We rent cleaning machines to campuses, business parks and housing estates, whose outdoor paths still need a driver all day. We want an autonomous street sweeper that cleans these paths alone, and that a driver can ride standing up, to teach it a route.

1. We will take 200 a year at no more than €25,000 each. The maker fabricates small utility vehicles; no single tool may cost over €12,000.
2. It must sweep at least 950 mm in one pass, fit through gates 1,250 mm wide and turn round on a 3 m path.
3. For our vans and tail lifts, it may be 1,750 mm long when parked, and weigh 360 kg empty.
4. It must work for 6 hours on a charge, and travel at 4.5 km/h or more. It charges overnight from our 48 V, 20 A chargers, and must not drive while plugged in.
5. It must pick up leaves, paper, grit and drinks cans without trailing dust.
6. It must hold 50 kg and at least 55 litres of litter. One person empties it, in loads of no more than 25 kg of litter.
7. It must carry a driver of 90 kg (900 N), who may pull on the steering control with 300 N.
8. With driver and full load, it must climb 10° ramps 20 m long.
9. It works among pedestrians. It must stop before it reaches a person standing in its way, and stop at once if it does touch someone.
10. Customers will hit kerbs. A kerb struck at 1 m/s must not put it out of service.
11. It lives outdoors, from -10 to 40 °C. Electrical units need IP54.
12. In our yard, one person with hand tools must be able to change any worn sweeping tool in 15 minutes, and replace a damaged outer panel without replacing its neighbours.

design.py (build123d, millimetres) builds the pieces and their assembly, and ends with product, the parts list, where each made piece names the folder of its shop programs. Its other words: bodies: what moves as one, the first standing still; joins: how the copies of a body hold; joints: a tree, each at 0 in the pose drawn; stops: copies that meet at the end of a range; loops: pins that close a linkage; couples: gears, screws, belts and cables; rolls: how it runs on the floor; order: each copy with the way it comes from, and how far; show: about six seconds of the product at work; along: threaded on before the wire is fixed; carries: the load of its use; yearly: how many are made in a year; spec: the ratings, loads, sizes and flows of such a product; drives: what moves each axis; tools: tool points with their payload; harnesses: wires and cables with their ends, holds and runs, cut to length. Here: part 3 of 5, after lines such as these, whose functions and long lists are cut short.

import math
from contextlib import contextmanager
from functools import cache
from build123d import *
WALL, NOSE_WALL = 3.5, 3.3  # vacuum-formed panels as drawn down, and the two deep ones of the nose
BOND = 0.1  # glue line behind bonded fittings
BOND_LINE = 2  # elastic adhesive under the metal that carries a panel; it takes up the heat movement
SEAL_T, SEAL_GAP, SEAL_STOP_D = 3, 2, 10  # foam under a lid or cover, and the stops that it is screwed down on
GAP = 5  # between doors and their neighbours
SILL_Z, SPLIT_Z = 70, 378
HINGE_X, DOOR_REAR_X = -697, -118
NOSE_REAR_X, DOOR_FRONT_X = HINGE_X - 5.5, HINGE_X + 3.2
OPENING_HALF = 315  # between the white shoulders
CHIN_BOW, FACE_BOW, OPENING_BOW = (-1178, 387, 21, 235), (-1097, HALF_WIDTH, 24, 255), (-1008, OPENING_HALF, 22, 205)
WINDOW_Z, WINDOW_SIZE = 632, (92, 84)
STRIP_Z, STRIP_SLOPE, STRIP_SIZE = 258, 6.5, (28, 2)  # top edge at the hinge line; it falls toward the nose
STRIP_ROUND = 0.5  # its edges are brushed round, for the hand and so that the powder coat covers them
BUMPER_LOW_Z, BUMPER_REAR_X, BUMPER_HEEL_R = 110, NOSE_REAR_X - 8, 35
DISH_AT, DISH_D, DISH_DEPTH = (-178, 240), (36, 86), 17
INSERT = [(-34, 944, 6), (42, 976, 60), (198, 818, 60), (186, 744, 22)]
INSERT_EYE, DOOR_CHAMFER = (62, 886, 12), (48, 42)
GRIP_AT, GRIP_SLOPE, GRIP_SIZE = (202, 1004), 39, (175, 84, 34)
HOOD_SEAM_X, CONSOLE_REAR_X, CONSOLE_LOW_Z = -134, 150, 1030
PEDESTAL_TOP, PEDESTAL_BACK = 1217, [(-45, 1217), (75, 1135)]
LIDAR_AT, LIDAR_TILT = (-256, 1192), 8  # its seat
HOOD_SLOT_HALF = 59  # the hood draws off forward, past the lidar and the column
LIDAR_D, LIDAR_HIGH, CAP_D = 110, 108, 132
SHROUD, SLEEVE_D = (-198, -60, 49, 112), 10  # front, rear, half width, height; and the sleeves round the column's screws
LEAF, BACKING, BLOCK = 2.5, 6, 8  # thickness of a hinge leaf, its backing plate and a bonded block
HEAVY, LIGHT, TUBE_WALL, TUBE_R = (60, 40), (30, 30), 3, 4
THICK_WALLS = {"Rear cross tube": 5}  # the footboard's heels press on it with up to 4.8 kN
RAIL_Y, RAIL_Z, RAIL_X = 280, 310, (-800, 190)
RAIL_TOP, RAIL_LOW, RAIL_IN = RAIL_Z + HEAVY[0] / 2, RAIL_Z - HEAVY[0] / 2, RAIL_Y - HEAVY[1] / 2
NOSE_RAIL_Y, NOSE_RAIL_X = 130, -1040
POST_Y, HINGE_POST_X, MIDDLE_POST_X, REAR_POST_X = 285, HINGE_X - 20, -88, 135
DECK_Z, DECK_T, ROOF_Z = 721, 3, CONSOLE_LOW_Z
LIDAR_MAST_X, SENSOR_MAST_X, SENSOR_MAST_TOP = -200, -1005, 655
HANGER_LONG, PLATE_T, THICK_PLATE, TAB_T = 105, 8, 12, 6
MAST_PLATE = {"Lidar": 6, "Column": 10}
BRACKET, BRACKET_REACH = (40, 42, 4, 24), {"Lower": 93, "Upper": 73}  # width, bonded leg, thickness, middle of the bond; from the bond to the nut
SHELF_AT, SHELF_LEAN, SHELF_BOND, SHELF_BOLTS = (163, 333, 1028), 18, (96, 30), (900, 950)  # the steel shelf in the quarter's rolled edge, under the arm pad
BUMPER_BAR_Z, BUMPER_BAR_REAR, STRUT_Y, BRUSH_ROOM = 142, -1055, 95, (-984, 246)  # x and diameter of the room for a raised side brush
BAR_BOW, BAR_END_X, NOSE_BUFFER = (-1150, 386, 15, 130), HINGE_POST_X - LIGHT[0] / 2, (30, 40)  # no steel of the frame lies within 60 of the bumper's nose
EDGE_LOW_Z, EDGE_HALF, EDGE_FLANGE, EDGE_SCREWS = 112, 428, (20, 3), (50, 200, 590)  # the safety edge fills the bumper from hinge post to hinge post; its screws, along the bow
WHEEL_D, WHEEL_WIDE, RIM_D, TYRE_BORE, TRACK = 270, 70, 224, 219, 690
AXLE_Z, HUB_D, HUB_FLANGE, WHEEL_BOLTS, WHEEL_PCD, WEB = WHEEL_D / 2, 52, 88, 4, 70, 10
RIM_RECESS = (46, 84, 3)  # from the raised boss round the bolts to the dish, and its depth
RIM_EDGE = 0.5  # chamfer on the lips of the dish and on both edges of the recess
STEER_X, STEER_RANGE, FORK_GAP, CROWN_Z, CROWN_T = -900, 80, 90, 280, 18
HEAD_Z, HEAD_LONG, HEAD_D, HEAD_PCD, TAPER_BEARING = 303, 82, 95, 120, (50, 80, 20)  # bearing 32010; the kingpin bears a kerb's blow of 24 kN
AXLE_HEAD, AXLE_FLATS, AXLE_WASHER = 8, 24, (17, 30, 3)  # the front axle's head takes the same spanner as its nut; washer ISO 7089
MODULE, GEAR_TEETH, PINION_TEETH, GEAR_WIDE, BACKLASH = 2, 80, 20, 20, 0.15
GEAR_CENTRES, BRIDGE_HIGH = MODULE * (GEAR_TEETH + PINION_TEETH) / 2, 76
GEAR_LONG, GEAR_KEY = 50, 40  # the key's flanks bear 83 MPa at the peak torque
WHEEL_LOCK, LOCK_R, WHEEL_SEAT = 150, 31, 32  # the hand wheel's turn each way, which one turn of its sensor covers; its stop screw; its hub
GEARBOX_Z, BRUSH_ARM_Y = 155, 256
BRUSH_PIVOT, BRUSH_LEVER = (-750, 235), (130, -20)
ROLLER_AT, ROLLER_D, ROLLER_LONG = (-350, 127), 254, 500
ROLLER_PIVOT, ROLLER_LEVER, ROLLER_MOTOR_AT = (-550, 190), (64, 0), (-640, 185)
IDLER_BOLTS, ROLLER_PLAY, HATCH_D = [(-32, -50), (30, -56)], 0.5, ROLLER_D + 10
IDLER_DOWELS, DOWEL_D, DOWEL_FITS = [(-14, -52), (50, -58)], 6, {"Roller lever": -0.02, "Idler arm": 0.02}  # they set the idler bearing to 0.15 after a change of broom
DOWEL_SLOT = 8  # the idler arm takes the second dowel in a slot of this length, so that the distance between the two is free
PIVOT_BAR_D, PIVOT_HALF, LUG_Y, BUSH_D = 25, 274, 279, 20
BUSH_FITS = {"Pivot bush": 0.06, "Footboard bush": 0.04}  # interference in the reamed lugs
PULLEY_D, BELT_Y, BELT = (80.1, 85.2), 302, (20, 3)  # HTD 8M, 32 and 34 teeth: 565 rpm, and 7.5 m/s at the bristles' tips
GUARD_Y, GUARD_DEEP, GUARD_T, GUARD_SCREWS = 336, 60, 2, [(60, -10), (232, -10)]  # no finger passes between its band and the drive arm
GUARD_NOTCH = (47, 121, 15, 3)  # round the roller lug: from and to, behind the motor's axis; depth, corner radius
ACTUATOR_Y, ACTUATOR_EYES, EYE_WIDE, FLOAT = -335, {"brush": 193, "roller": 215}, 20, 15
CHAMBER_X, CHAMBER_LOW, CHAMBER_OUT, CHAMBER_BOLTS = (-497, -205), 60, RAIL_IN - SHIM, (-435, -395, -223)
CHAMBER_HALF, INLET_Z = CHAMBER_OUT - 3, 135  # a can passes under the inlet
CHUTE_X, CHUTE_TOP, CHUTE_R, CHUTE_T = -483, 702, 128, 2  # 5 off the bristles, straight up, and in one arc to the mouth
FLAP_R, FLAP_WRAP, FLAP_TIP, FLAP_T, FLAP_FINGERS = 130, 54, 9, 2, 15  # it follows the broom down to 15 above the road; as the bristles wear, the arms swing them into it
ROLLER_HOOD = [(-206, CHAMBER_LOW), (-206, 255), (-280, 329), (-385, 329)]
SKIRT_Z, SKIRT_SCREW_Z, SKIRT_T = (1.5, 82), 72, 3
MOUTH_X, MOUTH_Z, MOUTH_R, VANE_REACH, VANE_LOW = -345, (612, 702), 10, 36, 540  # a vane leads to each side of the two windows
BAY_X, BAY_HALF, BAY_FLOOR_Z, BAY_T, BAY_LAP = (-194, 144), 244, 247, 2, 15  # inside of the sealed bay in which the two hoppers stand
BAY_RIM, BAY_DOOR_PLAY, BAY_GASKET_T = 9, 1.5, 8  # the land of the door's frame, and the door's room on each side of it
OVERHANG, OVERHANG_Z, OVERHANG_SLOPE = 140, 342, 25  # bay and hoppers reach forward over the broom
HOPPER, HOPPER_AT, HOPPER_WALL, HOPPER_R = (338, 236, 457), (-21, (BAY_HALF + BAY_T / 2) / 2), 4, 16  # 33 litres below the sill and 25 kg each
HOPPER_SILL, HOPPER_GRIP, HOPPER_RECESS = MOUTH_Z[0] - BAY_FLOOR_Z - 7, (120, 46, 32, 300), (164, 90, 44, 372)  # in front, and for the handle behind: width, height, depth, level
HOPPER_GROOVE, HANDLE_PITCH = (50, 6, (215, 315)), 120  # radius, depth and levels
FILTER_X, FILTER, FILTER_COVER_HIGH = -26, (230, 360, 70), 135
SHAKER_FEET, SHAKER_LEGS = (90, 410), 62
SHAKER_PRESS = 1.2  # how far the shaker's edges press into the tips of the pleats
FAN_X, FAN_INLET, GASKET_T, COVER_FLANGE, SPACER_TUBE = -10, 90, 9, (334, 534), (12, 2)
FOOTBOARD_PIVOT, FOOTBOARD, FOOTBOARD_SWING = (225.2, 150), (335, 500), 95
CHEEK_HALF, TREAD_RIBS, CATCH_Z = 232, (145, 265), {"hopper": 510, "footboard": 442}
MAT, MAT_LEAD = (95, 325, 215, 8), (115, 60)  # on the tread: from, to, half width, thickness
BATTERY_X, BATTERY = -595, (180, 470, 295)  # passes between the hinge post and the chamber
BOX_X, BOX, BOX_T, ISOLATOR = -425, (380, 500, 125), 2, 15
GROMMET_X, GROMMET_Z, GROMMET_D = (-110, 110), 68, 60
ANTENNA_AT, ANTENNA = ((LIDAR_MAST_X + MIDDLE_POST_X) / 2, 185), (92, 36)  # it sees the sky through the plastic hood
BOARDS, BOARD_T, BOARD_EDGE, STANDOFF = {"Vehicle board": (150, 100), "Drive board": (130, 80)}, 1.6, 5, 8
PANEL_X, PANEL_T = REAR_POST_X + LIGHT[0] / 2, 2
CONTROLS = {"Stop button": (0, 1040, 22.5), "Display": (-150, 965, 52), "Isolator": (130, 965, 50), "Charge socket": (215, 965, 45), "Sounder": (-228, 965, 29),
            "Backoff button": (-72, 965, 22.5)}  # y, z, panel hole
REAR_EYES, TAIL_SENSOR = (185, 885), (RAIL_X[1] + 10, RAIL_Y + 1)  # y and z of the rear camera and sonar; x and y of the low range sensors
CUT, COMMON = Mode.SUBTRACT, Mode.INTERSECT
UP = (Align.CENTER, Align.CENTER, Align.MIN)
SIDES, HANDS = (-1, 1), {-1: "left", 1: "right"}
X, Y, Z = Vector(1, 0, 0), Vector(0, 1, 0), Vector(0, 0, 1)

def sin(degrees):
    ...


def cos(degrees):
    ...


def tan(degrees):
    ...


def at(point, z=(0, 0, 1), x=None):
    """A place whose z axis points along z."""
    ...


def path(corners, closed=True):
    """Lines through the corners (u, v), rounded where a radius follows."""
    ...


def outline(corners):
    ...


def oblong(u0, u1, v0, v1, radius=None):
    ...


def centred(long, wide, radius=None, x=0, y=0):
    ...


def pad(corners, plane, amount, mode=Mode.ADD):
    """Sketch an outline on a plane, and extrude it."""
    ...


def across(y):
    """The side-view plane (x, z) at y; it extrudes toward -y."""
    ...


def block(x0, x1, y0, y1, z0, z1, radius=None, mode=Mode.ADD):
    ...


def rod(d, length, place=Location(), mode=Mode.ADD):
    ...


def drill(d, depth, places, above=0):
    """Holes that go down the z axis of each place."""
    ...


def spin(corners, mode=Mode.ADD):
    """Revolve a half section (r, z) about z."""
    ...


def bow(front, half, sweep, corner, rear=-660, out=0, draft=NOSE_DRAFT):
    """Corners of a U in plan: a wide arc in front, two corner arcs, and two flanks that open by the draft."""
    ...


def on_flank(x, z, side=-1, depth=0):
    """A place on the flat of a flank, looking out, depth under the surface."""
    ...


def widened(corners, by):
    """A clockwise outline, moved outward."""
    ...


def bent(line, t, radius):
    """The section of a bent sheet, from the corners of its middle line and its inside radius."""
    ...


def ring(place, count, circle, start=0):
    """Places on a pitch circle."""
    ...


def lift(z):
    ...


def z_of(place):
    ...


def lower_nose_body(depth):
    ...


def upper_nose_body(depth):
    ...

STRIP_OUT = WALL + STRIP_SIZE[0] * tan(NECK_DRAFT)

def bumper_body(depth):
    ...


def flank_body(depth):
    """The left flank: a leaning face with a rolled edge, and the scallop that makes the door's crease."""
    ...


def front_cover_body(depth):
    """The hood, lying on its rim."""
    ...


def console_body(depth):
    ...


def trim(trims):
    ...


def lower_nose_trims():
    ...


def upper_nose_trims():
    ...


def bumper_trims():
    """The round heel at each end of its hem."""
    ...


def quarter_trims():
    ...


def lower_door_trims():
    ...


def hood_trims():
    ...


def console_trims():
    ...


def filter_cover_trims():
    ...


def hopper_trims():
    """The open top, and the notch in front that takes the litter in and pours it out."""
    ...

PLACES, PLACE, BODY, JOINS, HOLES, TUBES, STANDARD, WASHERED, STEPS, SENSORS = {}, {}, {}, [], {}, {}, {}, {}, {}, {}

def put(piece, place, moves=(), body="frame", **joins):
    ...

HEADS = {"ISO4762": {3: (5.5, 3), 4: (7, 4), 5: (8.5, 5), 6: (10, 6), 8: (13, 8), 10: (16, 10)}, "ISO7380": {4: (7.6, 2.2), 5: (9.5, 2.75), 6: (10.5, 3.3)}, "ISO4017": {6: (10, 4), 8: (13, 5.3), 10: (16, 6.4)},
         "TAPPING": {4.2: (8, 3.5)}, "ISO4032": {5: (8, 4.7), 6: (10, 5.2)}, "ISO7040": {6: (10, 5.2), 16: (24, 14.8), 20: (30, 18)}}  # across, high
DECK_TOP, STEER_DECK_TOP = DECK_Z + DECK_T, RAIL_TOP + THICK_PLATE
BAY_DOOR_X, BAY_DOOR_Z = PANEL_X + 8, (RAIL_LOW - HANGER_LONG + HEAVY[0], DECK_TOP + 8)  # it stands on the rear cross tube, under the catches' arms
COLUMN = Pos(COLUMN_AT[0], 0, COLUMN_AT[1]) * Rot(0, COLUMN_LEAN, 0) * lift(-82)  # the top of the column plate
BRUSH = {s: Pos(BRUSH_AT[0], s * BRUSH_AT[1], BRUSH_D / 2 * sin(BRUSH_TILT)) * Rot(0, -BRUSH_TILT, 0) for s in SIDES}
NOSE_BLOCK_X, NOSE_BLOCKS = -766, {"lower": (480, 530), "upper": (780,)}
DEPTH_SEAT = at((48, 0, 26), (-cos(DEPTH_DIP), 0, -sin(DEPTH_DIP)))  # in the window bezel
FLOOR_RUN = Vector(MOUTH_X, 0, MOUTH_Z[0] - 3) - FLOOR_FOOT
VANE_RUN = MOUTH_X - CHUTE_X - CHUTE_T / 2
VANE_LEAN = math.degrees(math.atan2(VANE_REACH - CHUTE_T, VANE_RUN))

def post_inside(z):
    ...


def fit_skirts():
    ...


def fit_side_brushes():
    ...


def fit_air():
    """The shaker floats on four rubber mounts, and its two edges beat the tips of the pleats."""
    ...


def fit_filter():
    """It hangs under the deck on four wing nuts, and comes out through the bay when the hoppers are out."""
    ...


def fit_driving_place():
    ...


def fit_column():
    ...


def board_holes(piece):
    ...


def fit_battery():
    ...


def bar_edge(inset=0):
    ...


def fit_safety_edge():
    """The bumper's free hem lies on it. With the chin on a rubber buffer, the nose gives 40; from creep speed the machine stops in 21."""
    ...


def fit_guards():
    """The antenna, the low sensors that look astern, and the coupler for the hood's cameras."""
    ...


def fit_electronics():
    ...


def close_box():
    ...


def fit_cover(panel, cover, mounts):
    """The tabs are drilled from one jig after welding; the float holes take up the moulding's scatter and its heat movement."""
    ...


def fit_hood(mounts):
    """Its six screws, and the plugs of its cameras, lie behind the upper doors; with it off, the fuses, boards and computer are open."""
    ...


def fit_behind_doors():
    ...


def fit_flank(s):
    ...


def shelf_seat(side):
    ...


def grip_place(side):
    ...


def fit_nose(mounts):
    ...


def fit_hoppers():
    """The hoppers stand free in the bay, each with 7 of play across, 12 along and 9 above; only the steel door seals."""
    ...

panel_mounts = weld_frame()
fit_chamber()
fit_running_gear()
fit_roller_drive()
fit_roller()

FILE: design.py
fit_skirts()
fit_safety_edge()
fit_side_brushes()
fit_air()
fit_filter()
fit_hoppers()
fit_driving_place()
fit_battery()
fit_guards()
fit_electronics()
close_box()
fit_cover(put("Console", Location(), [Z * 20, X * 130, Z * 300]), "console", panel_mounts)
fit_column()
fit_behind_doors()
fit_nose(panel_mounts)
fit_hood(panel_mounts)
for flank in SIDES:
    fit_flank(flank)


# ---------------------------------------------------------------- made pieces
FOLDS, SECTIONS = {}, {}  # for the shop: the middle line of each bent piece, and the half section of each turned one


def screw_holes(piece):
    """The clearance and tapped holes that the assembly plan asks of a piece."""
    if piece in HOLES:
        add([place * lift(-depth) * Solid.make_cylinder(d / 2, depth + 0.2 * tapped) for place, d, depth, tapped in HOLES[piece]], mode=CUT)


def shell(body, *limits, wall=WALL):
    """The wall of a body of the skin, within a box."""
    add(body(0))
    block(*limits, mode=COMMON)
    add(body(wall), mode=CUT)


def mirrored(part):
    return part.mirror(Plane.XZ)


# Bodywork
def make_lower_nose():
    with BuildPart() as part:
        shell(lower_nose_body, -1300, NOSE_REAR_X, -500, 500, 173, 800, wall=NOSE_WALL)
        trim(lower_nose_trims())
        screw_holes("Lower nose")
    return part.part


def make_upper_nose():
    with BuildPart() as part:
        shell(upper_nose_body, -1300, NOSE_REAR_X, -500, 500, 544, 1000, wall=NOSE_WALL)
        trim(upper_nose_trims())
        screw_holes("Upper nose")
    return part.part


def strip_plane(below=0):
    return Plane(at((HINGE_X, 0, STRIP_Z - below), (-sin(STRIP_SLOPE), 0, cos(STRIP_SLOPE))))


def make_bumper():
    """A shell of polyethylene sheet, open behind"""
    with BuildPart() as part:
        shell(bumper_body, -1300, BUMPER_REAR_X, -500, 500, BUMPER_LOW_Z, 300)
        split(bisect_by=strip_plane(), keep=Keep.BOTTOM)
        trim(bumper_trims())
        screw_holes("Bumper")
    return part.part


def strip_corners(share):
    """The retaining strip in plan, at a share of its thickness."""
    return bow(*CHIN_BOW, rear=BUMPER_REAR_X, out=STRIP_OUT + share * STRIP_SIZE[1])


def make_retaining_strip():
    with BuildPart() as part:
        pad(strip_corners(1) + strip_corners(0)[::-1], Plane.XY.offset(BUMPER_LOW_Z), 200)
        split(bisect_by=strip_plane(), keep=Keep.BOTTOM)
        split(bisect_by=strip_plane(STRIP_SIZE[0]))
        long_edges = part.faces().filter_by(strip_plane()).edges() - part.faces().filter_by(Plane.YZ).edges()
        fillet(long_edges, STRIP_ROUND)
        screw_holes("Retaining strip")
    return part.part


def make_hood():
    with BuildPart() as part:
        shell(front_cover_body, -100, 1040, -390, 390, 0, 300)
        trim(hood_trims())
        screw_holes("Hood")
    return part.part


def make_console():
    with BuildPart() as part:
        shell(console_body, HOOD_SEAM_X + 2, CONSOLE_REAR_X - 1, -400, 400, CONSOLE_LOW_Z, 1300)
        trim(console_trims())
        screw_holes("Console")
    return part.part


@cache
def make_left_upper_door():
    with BuildPart() as part:
        shell(flank_body, DOOR_FRONT_X, DOOR_REAR_X - GAP / 2, -500, -OPENING_HALF, SPLIT_Z + 2, 1200)
        screw_holes("Left upper door")
    return part.part


@cache
def lower_door_body(depth):
    """The flank, with the dish round the rear range sensor."""
    grown = 0.32 * depth
    dish = Solid.make_cone(DISH_D[0] / 2 + grown, DISH_D[1] - DISH_D[0] / 2 + grown, 2 * DISH_DEPTH)
    return flank_body(depth) - on_flank(*DISH_AT, -1, DISH_DEPTH + depth) * dish


@cache
def make_left_lower_door():
    with BuildPart() as part:
        shell(lower_door_body, DOOR_FRONT_X, 0, -500, -OPENING_HALF, SILL_Z, SPLIT_Z - 2)
        trim(lower_door_trims())
        screw_holes("Left lower door")
    return part.part


@cache
def make_left_quarter():
    with BuildPart() as part:
        shell(flank_body, DOOR_REAR_X, 500, -500, -OPENING_HALF, SILL_Z, 1200)
        trim(quarter_trims())
        screw_holes("Left quarter")
    return part.part


def make_right_upper_door():
    return mirrored(make_left_upper_door())


def make_right_lower_door():
    return mirrored(make_left_lower_door())


def make_right_quarter():
    return mirrored(make_left_quarter())


def make_left_insert():
    with BuildPart() as part:
        pad(INSERT, Plane.XY, 19)
        fillet(part.edges().group_by(Axis.Z)[-1], 5)
        drill(INSERT_EYE[2], 3, [Pos(*INSERT_EYE[:2], 19)])
        screw_holes("Left insert")
    return part.part


def make_right_insert():
    return mirrored(make_left_insert())


@cache
def make_left_arm_pad():
    long, high, wide = GRIP_SIZE
    with BuildPart() as part:
        pad(oblong(-long / 2, long / 2, -high / 2, high / 2, 36), across(wide / 2), wide)
        fillet(part.faces().sort_by(Axis.Y)[0].edges(), 8)
        add(lift(1.5 * BOND) * grip_place(-1).inverse() * flank_body(0), mode=CUT)
        split(bisect_by=Plane.XY.offset(-4))
        split(bisect_by=Plane(at((0, 0, -4), (-1, 0, 6))))
    return part.part


def make_right_arm_pad():
    return mirrored(make_left_arm_pad())


def make_window_bezel():
    """The scoop in the nose, through which the depth camera looks at the ground ahead."""
    y, z = (size / 2 - BOND for size in WINDOW_SIZE)
    with BuildPart() as part:
        pad(oblong(-y, y, -z, z, 12 - BOND), Plane.YZ.offset(-2), 55)
        add(Pos(-FACE_BOW[0], 0, -WINDOW_Z) * upper_nose_body(0), mode=COMMON)
        pad([(8, -z), (27, -8), (60, -8), (60, -50), (8, -50)], across(50), 100, CUT)
        low, high = ((p.X, p.Z) for p in (DEPTH_SEAT.position + z_of(DEPTH_SEAT).cross(Y) * run for run in (12, -12)))
        pad([(-5, 4 - z), (2, 4 - z), (17, 4.5), low, high, (-5, high[1])], across(y - 6), 2 * y - 12, CUT)
        pad(oblong(-y, y, -30, 13), Plane(DEPTH_SEAT * lift(-20)), 17, CUT)
        rod(14, SENSOR_MAST_X - 15 - FACE_BOW[0] - 44, at((44, 0, 0), X))
        rod(8, SENSOR_MAST_X - 48 - FACE_BOW[0], at((0, 0, 0), X), CUT)
        pad(centred(16, 14, None, -28), Plane(DEPTH_SEAT * lift(-4)), 5, CUT)
        screw_holes("Window bezel")
    return part.part


def make_sensor_cup():
    with BuildPart() as part:
        spin([(22.5, 0), (24.7, 0), (24.7, -NOSE_WALL), (29, -NOSE_WALL), (29, -6), (17, -22), (17, -28), (12.2, -28), (12.2, -20), (15, -20)])
    return part.part


def make_camera_visor():
    """The arch over the pedestal's camera."""
    with BuildPart() as part:
        spin([(21 + BOND, 1), (24, 1), (29, 40), (26, 40), (21 + BOND, 5)])
        split(bisect_by=Plane(at((0, 24, 5), (0, sin(32), cos(32)))), keep=Keep.BOTTOM)
        fillet(part.faces().filter_by(GeomType.PLANE).sort_by(Axis.Z)[-1].edges(), 0.8)
    return part.part


def make_column_shroud():
    front, rear, half, high = SHROUD
    foot = Plane(COLUMN.inverse() * lift(PEDESTAL_TOP + 1))
    room = Solid.extrude(foot * outline(oblong(front + 3, rear - 3, 3 - half, half - 3, 17)), foot.z_dir * (high - 3))
    with BuildPart() as part:
        pad(oblong(front, rear, -half, half, 20), foot, high)
        split(bisect_by=Plane.XY.offset(3), keep=Keep.BOTTOM)
        add(room.split(Plane.XY, Keep.BOTTOM), mode=CUT)
        drill(51, 5, [lift(4)])
        screw_holes("Column shroud")
    return part.part


@cache
def filter_cover_body(depth):
    """A drafted box on its flange"""
    grown, rings = WALL - depth, []
    for z in (grown, FILTER_COVER_HIGH + grown):
        x, y = (size / 2 + room + grown - z * tan(7) for size, room in zip(FILTER, (20, 52)))
        rings.append(Plane.XY.offset(z) * path(oblong(-x, x, -y, y, 34 + grown - z * tan(7))))
    dome = Solid.make_loft(rings, ruled=True)
    return dome.fillet(12 + grown, dome.edges().group_by(Axis.Z)[-1]) + Solid.make_box(400, 600, 20 + grown, Plane((-200, -300, -20)))


def make_filter_cover():
    with BuildPart() as part:
        shell(filter_cover_body, *(s * size / 2 for size in COVER_FLANGE for s in SIDES), -5, 200)
        trim(filter_cover_trims())
        screw_holes("Filter cover")
    return part.part


def overhang(x, z):
    """The lower and the upper corner of the slope over the broom, in side view."""
    return [(x, z), (x - OVERHANG, z + OVERHANG * tan(OVERHANG_SLOPE))]


def hopper_body(depth):
    """A bin with a grip moulded into its nose, a recess for its handle behind, and two stiffening grooves along each side."""
    (long, wide, high), (groove_r, groove_deep, levels) = HOPPER, HOPPER_GROOVE
    front, rear, half = -long / 2 - OVERHANG, long / 2, wide / 2 - depth
    corners = [(-long / 2, 0), *overhang(-long / 2, OVERHANG_Z + 5 - BAY_FLOOR_Z), (front, high), (rear, high), (rear, 0)]
    body = Solid.extrude(across(half) * outline(widened([(*corner, HOPPER_R + 4) for corner in corners], -depth)), Y * (-2 * half))
    body = body.fillet(HOPPER_R - depth, body.faces().filter_by(Axis.Y).edges())
    rounded = lambda size, middle, radius: (box := Solid.make_box(*size, Plane(Vector(middle) - Vector(size) / 2))).fillet(radius, box.edges())
    pockets = [rounded([size + 2 * depth for size in (2 * deep, w, h)], (x, 0, z), 8 + depth) for x, (w, h, deep, z) in ((front, HOPPER_GRIP), (rear, HOPPER_RECESS))]
    grooves = [at((-long, s * (wide / 2 + groove_r - groove_deep), z), X) * Solid.make_cylinder(groove_r + depth, 2 * long) for s in SIDES for z in levels]
    body = body.cut(*pockets).solid()
    return body.fillet(7 - depth, [edge for face in body.faces() for rim in face.inner_wires() for edge in rim.edges()]).cut(*grooves)


def make_hopper():
    with BuildPart() as part:
        add(hopper_body(0))
        add(hopper_body(HOPPER_WALL), mode=CUT)
        trim(hopper_trims())
        screw_holes("Hopper")
    return part.part


# Sawn tubes and bars
def box_tube(piece):
    (w, h), length, (start, end) = TUBES[piece]
    wall = THICK_WALLS.get(piece, TUBE_WALL)
    with BuildPart() as part:
        with BuildSketch(Plane.XY.offset(-w)):
            RectangleRounded(w, h, TUBE_R)
            RectangleRounded(w - 2 * wall, h - 2 * wall, max(TUBE_R - wall, 0.5), mode=CUT)
        extrude(amount=length + 2 * w)
        split(bisect_by=Plane(Rot(0, -start, 0)))
        split(bisect_by=Plane(lift(length) * Rot(0, -end, 0)), keep=Keep.BOTTOM)
        screw_holes(piece)
    return part.part


def make_rail():
    return box_tube("Rail")


def make_cross_tube():
    return box_tube("Cross tube")


def make_nose_rail():
    return box_tube("Nose rail")


def make_nose_cross_tube():
    return box_tube("Nose cross tube")


def make_hanger():
    return box_tube("Hanger")


def make_rear_cross_tube():
    return box_tube("Rear cross tube")


def make_sensor_mast():
    return box_tube("Sensor mast")


def make_outrigger():
    return box_tube("Outrigger")


def make_hinge_post():
    return box_tube("Hinge post")


def make_waist_cross_tube():
    return box_tube("Waist cross tube")


def make_middle_post():
    return box_tube("Middle post")


def make_rear_post():
    return box_tube("Rear post")


def make_waist_rail():
    return box_tube("Waist rail")


def make_rear_waist_rail():
    return box_tube("Rear waist rail")


def make_catch_stub():
    return box_tube("Catch stub")


def make_roof_stub():
    return box_tube("Roof stub")


def make_top_rail():
    return box_tube("Top rail")


def make_roof_rail():
    return box_tube("Roof rail")


def make_top_cross_tube():
    return box_tube("Top cross tube")


def make_lidar_mast():
    return box_tube("Lidar mast")


def make_column_mast():
    return box_tube("Column mast")


def make_pivot_bar():
    with BuildPart() as part:
        Cylinder(PIVOT_BAR_D / 2, 2 * PIVOT_HALF, align=UP)
        screw_holes("Pivot bar")
    return part.part


# Laser-cut plates
BAR_BORE = (0, 0, PIVOT_BAR_D + 0.2)
HINGE_PLATE, NOSE_BLOCK = centred(36, 60, 4), centred(32, 28, 4)


def plate(piece, corners, t, bores=(), windows=()):
    """A flat piece, with bores (x, y, d) and windows."""
    with BuildPart() as part:
        pad(corners, Plane.XY, t)
        for x, y, d in bores:
            drill(d, t, [Pos(x, y, t)])
        for window in windows:
            pad(window, Plane.XY, t, CUT)
        screw_holes(piece)
    return part.part


def wrapped(circles):
    """The face that a band wraps round circles (x, y, r), given anticlockwise."""
    tangents = []
    for (x0, y0, r0), (x1, y1, r1) in zip(circles, circles[1:] + circles[:1]):
        tangents.append(math.degrees(math.atan2(y1 - y0, x1 - x0) - math.acos((r0 - r1) / math.hypot(x1 - x0, y1 - y0))))
    arcs = []
    for k, (x, y, r) in enumerate(circles):
        start, turn = tangents[k - 1], (tangents[k] - tangents[k - 1]) % 360
        arcs.append([Vector(x + r * cos(start + turn * t), y + r * sin(start + turn * t)) for t in (0, 0.5, 1)])
    return Face(Wire([edge for k, arc in enumerate(arcs) for edge in (Edge.make_line(arcs[k - 1][2], arc[0]), Edge.make_three_point_arc(*arc))]))


def arm(piece, circles, bores, windows=()):
    """A lever, drawn about the axis of its pivot bar."""
    with BuildPart() as part:
        extrude(wrapped(circles), PLATE_T, dir=Z)
        for x, y, d in bores:
            drill(d, PLATE_T, [Pos(x, y, PLATE_T)])
        for window in windows:
            pad(window, Plane.XY, PLATE_T, CUT)
        screw_holes(piece)
    return part.part


def from_pivot(point, pivot=ROLLER_PIVOT):
    return point[0] - pivot[0], point[1] - pivot[1]


def dowel_holes(piece):
    return [(*spot, DOWEL_D + DOWEL_FITS[piece]) for spot in IDLER_DOWELS]


def dowel_line():
    """The distance and the angle from the first dowel to the second."""
    run = Vector(IDLER_DOWELS[1]) - Vector(IDLER_DOWELS[0])
    return run.length, math.degrees(math.atan2(run.Y, run.X))


def make_roller_lever():
    return arm("Roller lever", [(0, 0, 24), (*IDLER_BOLTS[0], 14), (*IDLER_DOWELS[1], 14), (*ROLLER_LEVER, 17)], [BAR_BORE, (*ROLLER_LEVER, 14.2), *dowel_holes("Roller lever")])


def make_idler_arm():
    """A hole places it on the first dowel, and a slot that points at this hole clocks it on the second."""
    first, (x, y, wide) = dowel_holes("Idler arm")
    corners = [Vector(u, v).rotate(Axis.Z, dowel_line()[1]) for u, v in centred(DOWEL_SLOT, wide)]
    slot = [(x + p.X, y + p.Y, wide / 2) for p in corners]
    return arm("Idler arm", [(*IDLER_BOLTS[0], 16), (*from_pivot(ROLLER_AT), 54)], [(*from_pivot(ROLLER_AT), 62.4), first], [slot])


def make_drive_arm():
    """The motor slides in slots to tension the belt."""
    x, z = from_pivot(ROLLER_MOTOR_AT)
    slots = [centred(12, 6.6, 3.3, p.position.X, p.position.Y) for p in ring(Pos(x, z), 4, 80, 45)] + [centred(53, 47, 23.5, x, z)]
    return arm("Drive arm", [(x, z, 57), (*from_pivot(ROLLER_AT), 54)], [BAR_BORE, (*from_pivot(ROLLER_AT), 62.4)], slots)


def make_brush_arm():
    middle = (BRUSH[-1] * lift(GEARBOX_Z)).position
    return arm("Brush arm", [(0, 0, 24), (*from_pivot((middle.X, middle.Z), BRUSH_PIVOT), 44)], [BAR_BORE])


def make_brush_lever():
    return arm("Brush lever", [(0, 0, 24), (*BRUSH_LEVER, 19)], [BAR_BORE, (*BRUSH_LEVER, 14.2)])


def lug(piece, pivot):
    top = RAIL_LOW - pivot[1]
    return plate(piece, [(-25, top), (-25, -25, 25), (25, -25, 25), (25, top)], PLATE_T, [(0, 0, BUSH_D)])


def make_brush_lug():
    return lug("Brush lug", BRUSH_PIVOT)


def make_roller_lug():
    return lug("Roller lug", ROLLER_PIVOT)


def make_footboard_lug():
    x = RAIL_X[1] - FOOTBOARD_PIVOT[0]
    return plate("Footboard lug", [(x, 110), (x, -25, 25), (25, -25, 25), (25, 25, 25), (x + 20, 110, 8)], PLATE_T, [(0, 0, BUSH_D)])


def make_actuator_lug():
    return plate("Actuator lug", [(-35, -105), (35, -105), (22, 22, 20), (-22, 22, 20)], PLATE_T, [(0, 0, 14.2)])


def make_axle_foot():
    return plate("Axle foot", centred(124, 50, 6), 10)

def make_steering_deck():
    return plate("Steering deck", oblong(NOSE_RAIL_X - STEER_X, 122, -NOSE_RAIL_Y - 20, NOSE_RAIL_Y + 20, 10), THICK_PLATE, [(0, 0, HEAD_D + 0.4)])


def make_battery_tray():
    return plate("Battery tray", centred(BATTERY[0] + 6, 2 * POST_Y, 10), 4, windows=[centred(90, 150, 20, -15, y) for y in (-100, 100)])


def make_deck():
    side = [(-910, 140, 15), (HINGE_POST_X - 5, 140, 15), (HINGE_POST_X - 5, 262), (HINGE_POST_X + 23, 262, 3), (HINGE_POST_X + 23, POST_Y), (MIDDLE_POST_X - 17, POST_Y), (MIDDLE_POST_X - 17, POST_Y - 17, 3),
            (MIDDLE_POST_X + 20, POST_Y - 17, 3), (MIDDLE_POST_X + 20, POST_Y), (REAR_POST_X - 17, POST_Y), (REAR_POST_X - 17, POST_Y - 17, 3),
            (BAY_DOOR_X - BAY_LAP - 5, POST_Y - 17), (BAY_DOOR_X - BAY_LAP - 5, BAY_HALF + 2 * BAY_T, 3), (BAY_X[1], BAY_HALF + 2 * BAY_T)]
    return plate("Deck", side + [(x, -y, *r) for x, y, *r in side[::-1]], DECK_T, windows=[centred(FILTER[0] + 4, FILTER[1] + 4, 8, FILTER_X), centred(200, 340, 30, BOX_X - 30)])


def make_nose_tab():
    x = HINGE_POST_X - LIGHT[0] / 2 - NOSE_BLOCK_X
    return plate("Nose tab", [(x, -15), (x, 15), (-14, 15, 6), (-14, -15, 6)], TAB_T)


def make_roof_tab():
    return plate("Roof tab", oblong(-14, 14, -34, 11, 4), 10)


def make_arm_shelf():
    long, wide = SHELF_BOND
    return plate("Arm shelf", oblong(-long / 2 - 12, long / 2, -wide / 2, wide / 2, 4), TAB_T)


def make_arm_bracket():
    """Takes a leaning rider's weight from the shelf to the rear post."""
    under, (low, high) = Plane(shelf_seat(1) * lift(-BOND_LINE - TAB_T)), SHELF_BOLTS
    top = lambda y: (y, (under.origin - Vector(REAR_POST_X - LIGHT[0] / 2, y)).dot(under.z_dir) / under.z_dir.Z)
    inner, outer, foot = OPENING_HALF + 3, OPENING_HALF + 31, POST_Y - 13
    return plate("Arm bracket", [(foot, low - 15, 5), (POST_Y + 20, low - 15, 10), (outer, high, 30), top(outer), top(inner), (inner, high + 60, 20), (foot, high + 15, 5)], TAB_T)


def make_antenna_plate():
    """The antenna's ground plane; its leads pass through the open slot."""
    half, slot = ANTENNA[0] / 2 + 10, 10
    side = [(half, -half, 10), (half, half, 10), (slot, half, 5), (slot, -24, slot)]
    return plate("Antenna plate", side + [(-x, y, r) for x, y, r in side[::-1]], DECK_T)


def make_lidar_plate():
    return plate("Lidar plate", oblong(-55, 78, -55, 55, 35), MAST_PLATE["Lidar"], [(0, 0, 30)])


def make_column_plate():
    return plate("Column plate", oblong(-42, 73, -42, 42, 20), MAST_PLATE["Column"], [(0, 0, 50.4)])


def make_column_cap():
    """Keeps the bearings in when the driver pulls on the wheel."""
    return plate("Column cap", centred(79, 79, 39.5), 2, [(0, 0, 27)])


def make_friction_washer():
    """Squeezed by a fifth, it drags with about 0.6 N m, so that the hand wheel stays where it is let go."""
    return plate("Friction washer", centred(45, 45, 22.5), 5, [(0, 0, 28)])


def make_stop_disc():
    """Its lug meets the head of the stop screw at full lock."""
    half = LOCK_R * sin(WHEEL_LOCK) - HEADS["ISO4762"][8][0] / 2
    with BuildPart() as part:
        rod(47, 5)
        block(0, LOCK_R + 6, -half, half, 0, 5, 2)
        drill(15.3, 5, [lift(5)])
        hub_keyway(5.6, 10.3, 0, 5)
        screw_holes("Stop disc")
    return part.part


def make_fork_crown():
    return plate("Fork crown", centred(96, FORK_GAP + 2 * PLATE_T + 14, 6), CROWN_T, [(0, 0, TAPER_BEARING[0] + 0.2)])


def make_fork_leg():
    top = CROWN_Z - AXLE_Z
    return plate("Fork leg", [(-42, top), (-24, -26, 24), (24, -26, 24), (42, top)], PLATE_T, [(0, 0, 20.3)])


def make_footboard_cheek():
    """Its heel meets the rear cross tube when the board is down."""
    return plate("Footboard cheek", [(-62, 25, 3), (-62, -12, 10), (0, -30, 60), (FOOTBOARD[0] - 10, 10, 4), (FOOTBOARD[0] - 10, 25)], PLATE_T, [BAR_BORE])


def make_tread_rib():
    return plate("Tread rib", oblong(-CHEEK_HALF, CHEEK_HALF, 5, 25), PLATE_T)


def chamber_edge(slot=()):
    (x0, x1), top = CHAMBER_X, CHUTE_TOP + 8
    slope = [(*corner, 10) for corner in overhang(x1, OVERHANG_Z - 7)]
    return [(x0, CHAMBER_LOW), *slot, (x1, CHAMBER_LOW), *slope, (MOUTH_X, top), (x0, top, CHUTE_R + 8), (x0, 300, 20), (x0 - 13, 115, 20)]


def make_chamber_side():
    """The roller's drive journal swings in the slot, which is open below."""
    x = ROLLER_AT[0] + 1
    return plate("Chamber side", chamber_edge([(x - 25, CHAMBER_LOW, 5), (x - 25, 216, 25), (x + 25, 216, 25), (x + 25, CHAMBER_LOW, 5)]), 3)


def make_hatch_side():
    return plate("Hatch side", chamber_edge(), 3, [(*ROLLER_AT, HATCH_D)])


def make_roller_hatch():
    (x0, x1), (x, z), top = CHAMBER_X, ROLLER_AT, RAIL_LOW - 8
    edge = [(x0, CHAMBER_LOW, 5), (x1, CHAMBER_LOW, 5), (x1, 186, 10), (x + 59, top, 10), (x - 59, top, 10), (x0, 184, 10)]
    return plate("Roller hatch", edge, 3, windows=[oblong(x - 31, x + 31, z - 40, z + 83, 31)])


def guard_line():
    """The middle line of half the belt guard's band, from behind the motor's pulley to behind the roller's."""
    centres = math.dist(ROLLER_MOTOR_AT, ROLLER_AT)
    return [(-52, 0.3), (-52, 21), (-21, 52), (centres + 24, 59), (centres + 59, 24), (centres + 59, 0.3)]


def make_guard_plate():
    half = guard_line()[1:-1]
    return plate("Guard plate", widened([(u, v, 4) for u, v in half] + [(u, -v, 4) for u, v in half[::-1]], 2), GUARD_T)


def make_bumper_stay():
    front = CHIN_BOW[0] + NOSE_WALL + BOND + NOSE_BUFFER[1]
    return plate("Bumper stay", [(NOSE_RAIL_X, RAIL_TOP - 5), (NOSE_RAIL_X, RAIL_LOW + 5), (front + 22, 177, 10), (front, 177), (front, 215)], THICK_PLATE)


def make_bumper_strut():
    top = BUMPER_BAR_Z + PLATE_T
    return plate("Bumper strut", [(NOSE_RAIL_X, RAIL_TOP - 5), (NOSE_RAIL_X, RAIL_LOW + 5), (BUMPER_BAR_REAR - 3, top), (-1120, top), (-1085, RAIL_TOP - 5, 20)], PLATE_T)


def make_bumper_bar():
    """Backs the safety edge across the nose, over the side brushes and along the flanks to the hinge posts."""
    inner, post = BAR_BOW[1] - EDGE_FLANGE[0], post_inside(BUMPER_BAR_Z) + TUBE_R
    side = [(BAR_END_X, post), (BAR_END_X - 30, post, 20), (BAR_END_X - 90, inner, 20), (BUMPER_BAR_REAR, inner, 70)]
    return plate("Bumper bar", bar_edge() + side + [(x, -y, *r) for x, y, *r in side[::-1]], PLATE_T)


def make_shroud_foot():
    """Fills the hood's slot behind the lidar"""
    front, rear, half, _ = SHROUD
    edge = oblong(LIDAR_AT[0] + 20, HOOD_SEAM_X + 1, 1 - HOOD_SLOT_HALF, HOOD_SLOT_HALF - 1)
    return plate("Shroud foot", edge, 3, [(LIDAR_AT[0] - 3.5, 0, LIDAR_D + 4)], [oblong(front + 3, rear - 3, 3 - half, half - 3, 17)])


def make_cover_gasket():
    return plate("Cover gasket", centred(*COVER_FLANGE, 4), SEAL_T, windows=[centred(FILTER[0] + 44, FILTER[1] + 108, 36)])


def make_chute_floor():
    return plate("Chute floor", oblong(0, FLOOR_RUN.length, -CHAMBER_HALF, CHAMBER_HALF), CHUTE_T)


def make_chute_vane():
    """Turns the grit that follows the chute's arc toward a window."""
    long, top = (VANE_RUN - CHUTE_T * sin(VANE_LEAN)) / cos(VANE_LEAN), CHUTE_TOP - CHUTE_T / 2
    return plate("Chute vane", [(0, VANE_LOW), (long, MOUTH_Z[0]), (long, top), (0, top, CHUTE_R + 4)], CHUTE_T)


def mouth_windows():
    return [oblong(*sorted((s * VANE_REACH, s * (CHAMBER_HALF - VANE_REACH))), *MOUTH_Z, MOUTH_R) for s in SIDES]


def make_mouth_flange():
    return plate("Mouth flange", oblong(-CHAMBER_OUT, CHAMBER_OUT, MOUTH_Z[0] - 32, MOUTH_Z[1] + 14), 3, windows=mouth_windows())


def make_mouth_gasket():
    half = CHAMBER_HALF - VANE_REACH + 14
    return plate("Mouth gasket", oblong(-half, half, MOUTH_Z[0] - 14, MOUTH_Z[1] + 14, MOUTH_R + 14), GASKET_T, windows=mouth_windows())


def make_bay_gasket():
    (z0, z1), half = BAY_DOOR_Z, BAY_HALF + BAY_RIM - 0.5
    return plate("Bay gasket", oblong(-half, half, z0 + 2, z1 - 1, 2), BAY_GASKET_T, windows=[oblong(4 - BAY_HALF, BAY_HALF - 4, BAY_FLOOR_Z + 4, DECK_Z - 6, 5)])


def make_bay_cheek():
    """Closes the side of the overhang, and laps on the bay's wall."""
    (x0, z0), (x1, z1) = overhang(BAY_X[0], OVERHANG_Z + BAY_T / 2 * tan(45 - OVERHANG_SLOPE / 2))
    return plate("Bay cheek", [(x0, z0), (x0 + BAY_LAP, z0), (x0 + BAY_LAP, DECK_Z), (x1, DECK_Z), (x1, z1, BAY_T)], BAY_T)


def make_bay_lip():
    """Bridges the gap between a window of the bay and its hopper's sill."""
    half = CHAMBER_HALF / 2 - VANE_REACH - MOUTH_R
    return plate("Bay lip", [(0, -half), (22, -half, 5), (22, half, 5), (0, half)], BAY_T)


def make_bay_sill():
    """The door's frame, cut in one piece: it stiffens the walls' edges, and gives the door a seat that the welding's scatter does not change."""
    half = BAY_HALF + BAY_RIM
    return plate("Bay sill", oblong(-half, half, BAY_FLOOR_Z - 37, BAY_DOOR_Z[1] - 1, 3), TAB_T, windows=[oblong(-BAY_HALF, BAY_HALF, BAY_FLOOR_Z, DECK_Z, BAY_T)])


def make_bay_divider():
    """Guides the hoppers, and stiffens the floor."""
    x0, x1 = BAY_X
    return plate("Bay divider", [(x0, -BAY_T), (x1, -BAY_T), (x1, 0), (x1 - 10, 0, 2), (x1 - 10, 60, 20), (x0, 120)], BAY_T)


def skirt(piece, long):
    return plate(piece, oblong(-long / 2, long / 2, SKIRT_Z[0] - SKIRT_SCREW_Z, SKIRT_Z[1] - SKIRT_SCREW_Z, 2), SKIRT_T)


def make_side_skirt():
    return skirt("Side skirt", CHAMBER_X[1] - CHAMBER_X[0])


def make_cross_skirt():
    return skirt("Cross skirt", 2 * CHAMBER_HALF)


def make_side_clamp_strip():
    return plate("Side clamp strip", centred(CHAMBER_X[1] - CHAMBER_X[0] - 8, 20, 3), 2)


def make_cross_clamp_strip():
    return plate("Cross clamp strip", centred(2 * CHAMBER_HALF - 8, 20, 3), 2)


def make_fan_backing_plate():
    return plate("Fan backing plate", centred(116, 234, 10), BACKING, [(0, 0, FAN_INLET)])


def make_hinge_backing_plate():
    return plate("Hinge backing plate", HINGE_PLATE, BACKING)


def make_bonded_block():
    return plate("Bonded block", NOSE_BLOCK, BLOCK)


def make_striker():
    return plate("Striker", centred(36, 26, 3), 2)


def make_box_end():
    return plate("Box end", oblong(-BOX[1] / 2, BOX[1] / 2, -BOX_T, BOX[2], 4), BOX_T)


def make_lid_gasket():
    return plate("Lid gasket", centred(BOX[0] + 2 * BOX_T, BOX[1], 2), SEAL_T, windows=[centred(BOX[0] - 20, BOX[1] - 50, 5)])


def make_rear_panel():
    """The driver's controls, and the slots through which the fan blows out"""
    edge = [(-308, BAY_DOOR_Z[1] + 3, 5), (308, BAY_DOOR_Z[1] + 3, 5), (308, 1045, 40), (0, 1092, 1200), (-308, 1045, 40)]
    slots = [centred(110, 6, 3, 55, 872 + 11 * k) for k in range(5)]
    return plate("Rear panel", edge, PANEL_T, CONTROLS.values(), slots)


def board(piece):
    return plate(piece, centred(*BOARDS[piece]), BOARD_T, [(x, y, 3.2) for x, y in board_holes(piece)])


def make_vehicle_board():
    return board("Vehicle board")


def make_drive_board():
    return board("Drive board")


# Bent sheet
def folded(piece, line, t, plane, wide, bores=(), windows=(), radius=None):
    """Sheet bent along a middle line, with bores (place, d) and windows (faces on one of its flats). With an inside radius given, it is rolled."""
    FOLDS[piece] = (line, t, radius or t, plane, wide, bores, windows)
    with BuildPart() as part:
        pad(bent(line, t, radius or t), plane.offset(-wide / 2), wide)
        for place, d in bores:
            drill(d, t + 1, [place], 1)
        for window in windows:
            extrude(window, t, both=True, mode=CUT)
        screw_holes(piece)
    return part.part


def make_bay_front():
    x = BAY_X[0] - BAY_T / 2
    line = [(x, BAY_FLOOR_Z - 8), *overhang(x, OVERHANG_Z), (x - OVERHANG, DECK_Z)]
    return folded("Bay front", line, BAY_T, Plane.XZ, 2 * RAIL_IN, windows=[Plane.YZ.offset(x - OVERHANG) * outline(window) for window in mouth_windows()])


def make_bay_half():
    y, z = BAY_HALF + BAY_T / 2, BAY_FLOOR_Z - BAY_T / 2
    return folded("Bay half", [(BAY_T / 2, z), (y, z), (y, DECK_Z)], BAY_T, Plane.YZ, BAY_X[1] - BAY_X[0])


def make_bay_door():
    """A cap: its flanges pass outside its frame, and its gasket bears on the frame's face."""
    x, y = -BAY_T / 2, BAY_HALF + BAY_RIM + BAY_DOOR_PLAY + BAY_T / 2
    return folded("Bay door", [(-BAY_LAP, -y), (x, -y), (x, y), (-BAY_LAP, y)], BAY_T, Plane.XY.offset(sum(BAY_DOOR_Z) / 2), BAY_DOOR_Z[1] - BAY_DOOR_Z[0])


def make_shaker_frame():
    edge = FILTER[2] - DECK_T - ISOLATOR - SHAKER_LEGS - SHAKER_PRESS
    return folded("Shaker frame", [(-70, edge), (-70, 1), (70, 1), (70, edge)], 2, Plane.XZ, SHAKER_FEET[1] + 20, [(Pos(0, y, 2), 70) for y in (-20, 65, 150)])


def make_tail_sensor_bracket():
    leg = RAIL_Y + HEAVY[1] / 2 + 1.5 - TAIL_SENSOR[1]
    return folded("Tail sensor bracket", [(-18, -1.5), (leg, -1.5), (leg, -54)], 3, Plane.XZ, 40)


def make_range_sensor_bracket():
    top = RAIL_LOW - DISH_AT[1] - 1.5
    return folded("Range sensor bracket", [(-18, -1.5), (top, -1.5), (top, -68)], 3, Plane.YZ, 40)


def make_catch_bracket():
    return folded("Catch bracket", [(14, -1.5), (-16.5, -1.5), (-16.5, -95)], 3, Plane.XZ, 30)


def panel_bracket(size):
    wide, short, t, spot = BRACKET
    return folded(f"{size} panel bracket", [(short - spot, -t / 2), (t / 2 - spot, -t / 2), (t / 2 - spot, -BRACKET_REACH[size] - 13)], t, Plane.XZ, wide)


def make_lower_panel_bracket():
    return panel_bracket("Lower")


def make_upper_panel_bracket():
    return panel_bracket("Upper")


def make_servo_bridge():
    low = 2 - BRIDGE_HIGH
    return folded("Servo bridge", [(-110, low), (-72, low), (-72, -2), (72, -2), (72, low), (110, low)], 4, across(5), 86, [(Location(), 40.3)])


def make_guard_band():
    return folded("Guard band", guard_line(), GUARD_T, Plane.XY, GUARD_DEEP)


def make_notched_guard_band():
    """The upper half of the band, which swings past the roller lug."""
    (start, end, deep, radius), line = GUARD_NOTCH, guard_line()
    sheet = folded("Notched guard band", line, GUARD_T, Plane.XY, GUARD_DEEP)
    with BuildPart() as part:
        add(sheet)
        pad(oblong(start, end, GUARD_DEEP / 2 - deep, GUARD_DEEP, radius), Plane.XZ, -max(v for _, v in line) - GUARD_T, CUT)
    return part.part


def make_chute():
    return folded("Chute", [(CHUTE_X, INLET_Z), (CHUTE_X, CHUTE_TOP), (MOUTH_X, CHUTE_TOP)], CHUTE_T, Plane.XZ, 2 * CHAMBER_HALF, radius=CHUTE_R)


FLAP_WIDE, FLAP_SLIT = 2 * CHAMBER_HALF - 6, 2
FLAP_SLITS = [FLAP_WIDE * (k / FLAP_FINGERS - 0.5) for k in range(1, FLAP_FINGERS)]


def make_inlet_flap():
    """Leaves and paper pass under it; a can or bottle pushes its fingers aside."""
    x, z = CHUTE_X - (CHUTE_T + FLAP_T) / 2, ROLLER_AT[1]
    tangent = (FLAP_R + FLAP_T / 2) * tan(FLAP_WRAP / 2)
    tip = (x + (tangent + FLAP_TIP) * sin(FLAP_WRAP), z - tangent - (tangent + FLAP_TIP) * cos(FLAP_WRAP))
    sheet = folded("Inlet flap", [(x, INLET_Z + 23), (x, z - tangent), tip], FLAP_T, Plane.XZ, FLAP_WIDE, radius=FLAP_R)
    with BuildPart() as part:
        add(sheet)
        for y in FLAP_SLITS:
            pad(oblong(y - FLAP_SLIT / 2, y + FLAP_SLIT / 2, 0, INLET_Z, FLAP_SLIT / 2), Plane.YZ.offset(x - FLAP_T), FLAP_R, CUT)
    return part.part


def make_roller_hood():
    return folded("Roller hood", ROLLER_HOOD, 2, Plane.XZ, 2 * CHAMBER_HALF)


def make_tread():
    long, y = FOOTBOARD[0] - 15, FOOTBOARD[1] / 2 - 1.5
    return folded("Tread", [(-y, 4.5), (-y, 26.5), (y, 26.5), (y, 4.5)], 3, Plane.YZ.offset(15 + long / 2), long, [(Pos(*MAT_LEAD, 28), 20)])


def make_box_tray():
    (long, wide, high), t = BOX, BOX_T
    y, z = (wide - t) / 2, high - t / 2
    entries = [(at((x, s * wide / 2, GROMMET_Z), Y * s), GROMMET_D) for x in GROMMET_X for s in SIDES]
    return folded("Box tray", [(24 - y, z), (-y, z), (-y, -t / 2), (y, -t / 2), (y, z), (y - 24, z)], t, Plane.YZ, long, entries)


def make_box_lid():
    x = BOX[0] / 2 + 6
    return folded("Box lid", [(-x, -15), (-x, 1), (x, 1), (x, -15)], BOX_T, Plane.XZ, BOX[1] + 4)


# Turned pieces
def stepped(steps, sign, edge):
    """Corners (r, z) of a row of steps (d, z0, z1), with a lead-in chamfer on each free edge; sign is 1 for a shaft and -1 for a bore."""
    corners = []
    for k, (d, z0, z1) in enumerate(steps):
        free = [all(sign * (d - other[0]) > 4 * edge for other in others) for others in (steps[:k], steps[k + 1 :])]
        corners += [(d / 2 - sign * edge, z0), (d / 2, z0 + edge)] if free[0] else [(d / 2, z0)]
        corners += [(d / 2, z1 - edge), (d / 2 - sign * edge, z1)] if free[1] else [(d / 2, z1)]
    return corners


def key_slot(wide, long, x, z):
    """A keyway to DIN 6885 A, whose floor lies at x."""
    pad(centred(wide, long, wide / 2, 0, z), Plane.YZ.offset(x), 20, CUT)


def turned(piece, steps, bores=(), edge=0.5):
    inside = stepped(bores, -1, edge) if bores else [(0, steps[0][1]), (0, steps[-1][2])]
    return revolved(piece, stepped(steps, 1, edge), inside)


def revolved(piece, outside, inside):
    """A turned piece from the corners (r, z) of its outside and inside, with its keyways and holes."""
    SECTIONS[piece] = (outside, inside)
    with BuildPart() as part:
        radii = SHOULDER_RADII.get(piece, {})
        spin([(*corner, radii[corner]) if corner in radii else corner for corner in outside] + inside[::-1])
        if piece in HUB_KEYWAYS:
            hub_keyway(*HUB_KEYWAYS[piece], inside[0][1], inside[-1][1])
        if piece in KEYWAYS:
            key_slot(*KEYWAYS[piece])
        if piece in CROSS_HOLES:
            d, z, way = CROSS_HOLES[piece]
            drill(d, 30, [at((0, 0, z), way)], 30)
        screw_holes(piece)
    return part.part


GEAR_SEAT = (HEAD_Z + HEAD_LONG - CROWN_Z, HEAD_Z + HEAD_LONG - CROWN_Z + GEAR_LONG)  # along the kingpin
KEYWAYS = {"Kingpin": (8, GEAR_KEY, 8.5, GEAR_SEAT[0] + 2 + GEAR_KEY / 2), "Drive journal": (5, 14, 5.5, 40), "Column shaft": (5, 14, 4.5, WHEEL_SEAT + 12)}  # width, length, floor, middle
CROSS_HOLES = {"Brush hub": (6, 20, Y), "Drive journal": (8, -42, X)}
MALE_THREADS = {"Kingpin": (20, GEAR_SEAT[1] + 27, GEAR_SEAT[1] - 1), "Front axle": (16, 134, 109)}
TIGHT = 0.02  # interference of a bearing's outer ring in its N7 seat
JOURNAL_D = 20.01  # k5, for a bearing 6204
KINGPIN_D, CONE_SHOULDER = TAPER_BEARING[0] + 0.02, 60  # m6, and the faces that the cones are clamped between
SHOULDER_RADII = {"Kingpin": {(KINGPIN_D / 2, HEAD_Z - CROWN_Z): 1}}


def make_rim():
    half, r, edge = WHEEL_WIDE / 2, RIM_D / 2, RIM_EDGE
    back, front = ([(r - 9, s * (half - edge)), (r - 9 + edge, s * half)][::s] for s in SIDES)
    dish = [*back, (r - 12, -WEB - 5), (r - 17, -WEB), *stepped([(HUB_D, -WEB, 0)], -1, 0.5), (r - 26, 0), (r - 21, 12), (r - 14, 15), *front]
    blank, (inner, outer, deep) = revolved("Rim", stepped([(RIM_D, -half, half)], 1, 1), dish), RIM_RECESS
    with BuildPart() as part:
        add(blank)
        spin([(inner - edge, 0), (inner, -edge), (inner, -deep), (outer, -deep), (outer, -edge), (outer + edge, 0)], CUT)
    return part.part


def hub_keyway(wide, reach, z0, z1):
    block(0, reach, -wide / 2, wide / 2, z0, z1, mode=CUT)


HUB_KEYWAYS = {"Rear hub": (8, 15.8), "Steering gear": (8, 15.8), "Steering pinion": (5, 9.3)}  # DIN 6885: width, and reach from the axis


def make_rear_hub():
    return turned("Rear hub", [(HUB_D, -37, -20), (HUB_FLANGE, -20, -WEB), (HUB_D - 0.1, -WEB, 8)], [(25, -37, 8)])


def make_front_hub():
    """Seats for two bearings 32004."""
    return turned("Front hub", [(HUB_D, -32, -20), (HUB_FLANGE, -20, -WEB), (HUB_D - 0.1, -WEB, 32)], [(42 - TIGHT, -32, -17), (36, -17, 17), (42 - TIGHT, 17, 32)])


def make_bearing_spacer():
    """Faced to set the play of the two tapered bearings."""
    return turned("Bearing spacer", [(26.5, 0, 34)], [(20.5, 0, 34)], 0.3)


def make_axle_spacer():
    return turned("Axle spacer", [(26.5, 0, 13)], [(20.5, 0, 13)], 0.3)


def make_front_axle():
    """Its shank ends 1 short of the second leg's outside."""
    (d, tip, run_out), shank = MALE_THREADS["Front axle"], FORK_GAP + 2 * PLATE_T - 1
    blank = turned("Front axle", [(30, -AXLE_HEAD, 0), (19.98, 0, shank), (13, shank, run_out), (d, run_out, tip)])
    with BuildPart() as part:
        add(blank)
        block(-20, 20, -AXLE_FLATS / 2, AXLE_FLATS / 2, -AXLE_HEAD, tip, mode=COMMON)
    return part.part


def make_kingpin():
    (_, tip, run_out), collar, (low, high) = MALE_THREADS["Kingpin"], HEAD_Z - CROWN_Z, GEAR_SEAT
    return turned("Kingpin", [(TAPER_BEARING[0], 0, CROWN_T), (CONE_SHOULDER, CROWN_T, collar), (KINGPIN_D, collar, low - 2), (24.98, low - 2, high - 6), (16.5, high - 6, run_out), (20, run_out, tip)])


def make_steering_housing():
    """Behind each cup's seat there is room for the cage."""
    (_, seat, wide), flange = TAPER_BEARING, STEER_DECK_TOP - HEAD_Z
    lower = [(seat - TIGHT, 0, wide), (72, wide, wide + 4)]
    bores = [*lower, (57, wide + 4, HEAD_LONG - wide - 4), *((d, HEAD_LONG - z1, HEAD_LONG - z0) for d, z0, z1 in lower[::-1])]
    return turned("Steering housing", [(HEAD_D, 0, flange), (HEAD_PCD + 24, flange, flange + THICK_PLATE), (HEAD_D, flange + THICK_PLATE, HEAD_LONG)], bores)


def make_roller_housing():
    """Seat for a bearing 6204."""
    return turned("Roller housing", [(62, -PLATE_T, 0), (98, 0, 8), (62, 8, 12)], [(47 - TIGHT, -PLATE_T, 8), (40, 8, 12)])


def journal_steps(y):
    """Plug for the roller's core, string guard and neck, for a housing that stands y from the middle."""
    end = ROLLER_LONG / 2 + ROLLER_PLAY - y
    return [(45, end - 80, end), (58, end, end + 2.5), (26, end + 2.5, -6)]


def make_idler_journal():
    return turned("Idler journal", [*journal_steps(PIVOT_HALF + PLATE_T), (JOURNAL_D, -6, 9)])


def make_drive_journal():
    return turned("Drive journal", [*journal_steps(PIVOT_HALF), (JOURNAL_D, -6, BELT_Y - PIVOT_HALF), (16.98, BELT_Y - PIVOT_HALF, 51)])


def make_brush_hub():
    return turned("Brush hub", [(76, 0, 8), (32, 8, 32)], [(16, 0, 32)])


def flanged_bush(piece):
    return turned(piece, [(28, -2.7, 0), (BUSH_D + BUSH_FITS[piece], 0, PLATE_T + 0.5)], [(16.2, -2.7, PLATE_T + 0.5)])


def make_pivot_bush():
    return flanged_bush("Pivot bush")


def make_footboard_bush():
    """Of bronze, as the board's short heel levers the rider's weight onto it."""
    return flanged_bush("Footboard bush")


def stud(piece, start):
    """Carries an actuator's 10 mm eye; the groove takes an E-clip DIN 6799."""
    seat = -ACTUATOR_Y - EYE_WIDE / 2 - 0.5 - start
    groove = seat + EYE_WIDE + 1
    return turned(piece, [(14, 0, 5), (20, 5, seat), (9.95, seat, groove), (8, groove, groove + 1.05), (9.95, groove + 1.05, groove + 4)])


def make_short_stud():
    return stud("Short stud", RAIL_Y + 23)


def make_long_stud():
    return stud("Long stud", PIVOT_HALF - 5)


def spacer(long):
    d, wall = SPACER_TUBE
    with BuildPart() as part:
        spin(oblong(d / 2 - wall, d / 2, 0, long))
    return part.part


def make_filter_spacer():
    return spacer(SHAKER_LEGS)


def make_guard_spacer():
    return spacer(GUARD_Y - PIVOT_HALF)


def make_rail_sleeve():
    """Keeps the rail from being crushed by a bolt of the chamber."""
    return spacer(HEAVY[1])


def make_column_housing():
    """Seat for two bearings 6002."""
    return turned("Column housing", [(50, -33, 3), (79, 3, 21)], [(26, -33, -22), (32 - TIGHT, -22, 21)])


def make_column_spacer():
    return turned("Column spacer", [(31.8, 0, 25)], [(27, 0, 25)], 0.3)


def make_column_shaft():
    """The groove takes a circlip DIN 471."""
    return turned("Column shaft", [(15.01, -28, -23.1), (14.3, -23.1, -22), (15.01, -22, 21), (19.5, 21, 27), (14.98, 27, WHEEL_SEAT + 24)])


def make_lidar_cap():
    r = CAP_D / 2
    inside = [*stepped([(LIDAR_D + 1, -12, 0), (20, 0, 6)], -1, 0.5), (r - 19, 6), (r - 16, 9)]
    return revolved("Lidar cap", [(r - 1, -12), (r, -11), (r, 2), (r - 2, 6), (r - 7, 9)], inside)


def gear_face(teeth):
    """Involute teeth, 20 degrees, drawn on past the blank's diameter."""
    pitch = MODULE * teeth / 2
    base, tip, root = pitch * cos(20), pitch + 1.1 * MODULE, pitch - 1.25 * MODULE
    involute = lambda r: math.degrees(math.tan(math.acos(base / r)) - math.acos(base / r))
    half = lambda r: math.degrees((math.pi * MODULE / 2 - BACKLASH) / 2 / pitch) + involute(pitch) - involute(max(r, base))
    polar = lambda r, angle: Vector(r * cos(angle), r * sin(angle))
    low, edges = max(base, root), []
    for k in range(teeth):
        middle, radii = 360 * k / teeth, (low, (low + tip) / 2, tip)
        for s in SIDES:
            edges.append(Edge.make_three_point_arc(*(polar(r, middle + s * half(r)) for r in radii)))
            if low > root:
                edges.append(Edge.make_line(polar(root, middle + s * half(low)), polar(low, middle + s * half(low))))
        edges.append(Edge.make_line(polar(tip, middle - half(tip)), polar(tip, middle + half(tip))))
        edges.append(Edge.make_line(polar(root, middle + half(low)), polar(root, middle + 360 / teeth - half(low))))
    return Face(Wire(edges))


def gear(piece, teeth, bore, long, hub=0):
    tips = MODULE * (teeth + 2)
    blank = turned(piece, [(CONE_SHOULDER, 0, hub), (tips, hub, hub + GEAR_WIDE), (45, hub + GEAR_WIDE, long)] if hub else [(tips, 0, long)], [(bore, 0, long)])
    with BuildPart() as part:
        add(blank)
        extrude(Plane.XY.offset(-1) * gear_face(teeth), long + 2, dir=Z, mode=COMMON)
    return part.part


def make_steering_gear():
    return gear("Steering gear", GEAR_TEETH, 25, GEAR_LONG, hub=8)


def make_steering_pinion():
    return gear("Steering pinion", PINION_TEETH, 14, GEAR_WIDE + 4)


# ---------------------------------------------------------------- bought pieces
RADIO_PORTS = ("main", "diversity", "gnss")
# Their sockets, studs and leads: kind, mouth, and the way out, in the piece's own coordinates.
SOCKETS = {
    "Battery": {"main": ("SB50", (-35, 247, 215), Y), "charge": ("XT60", (50, 247, 235), Y), "data": ("M8 4", (-70, 247, 265), Y)},
    "Transaxle": {"motor": ("lead", (-105, 235, 40), Y), "sense": ("lead", (-105, 235, 12), Y)},
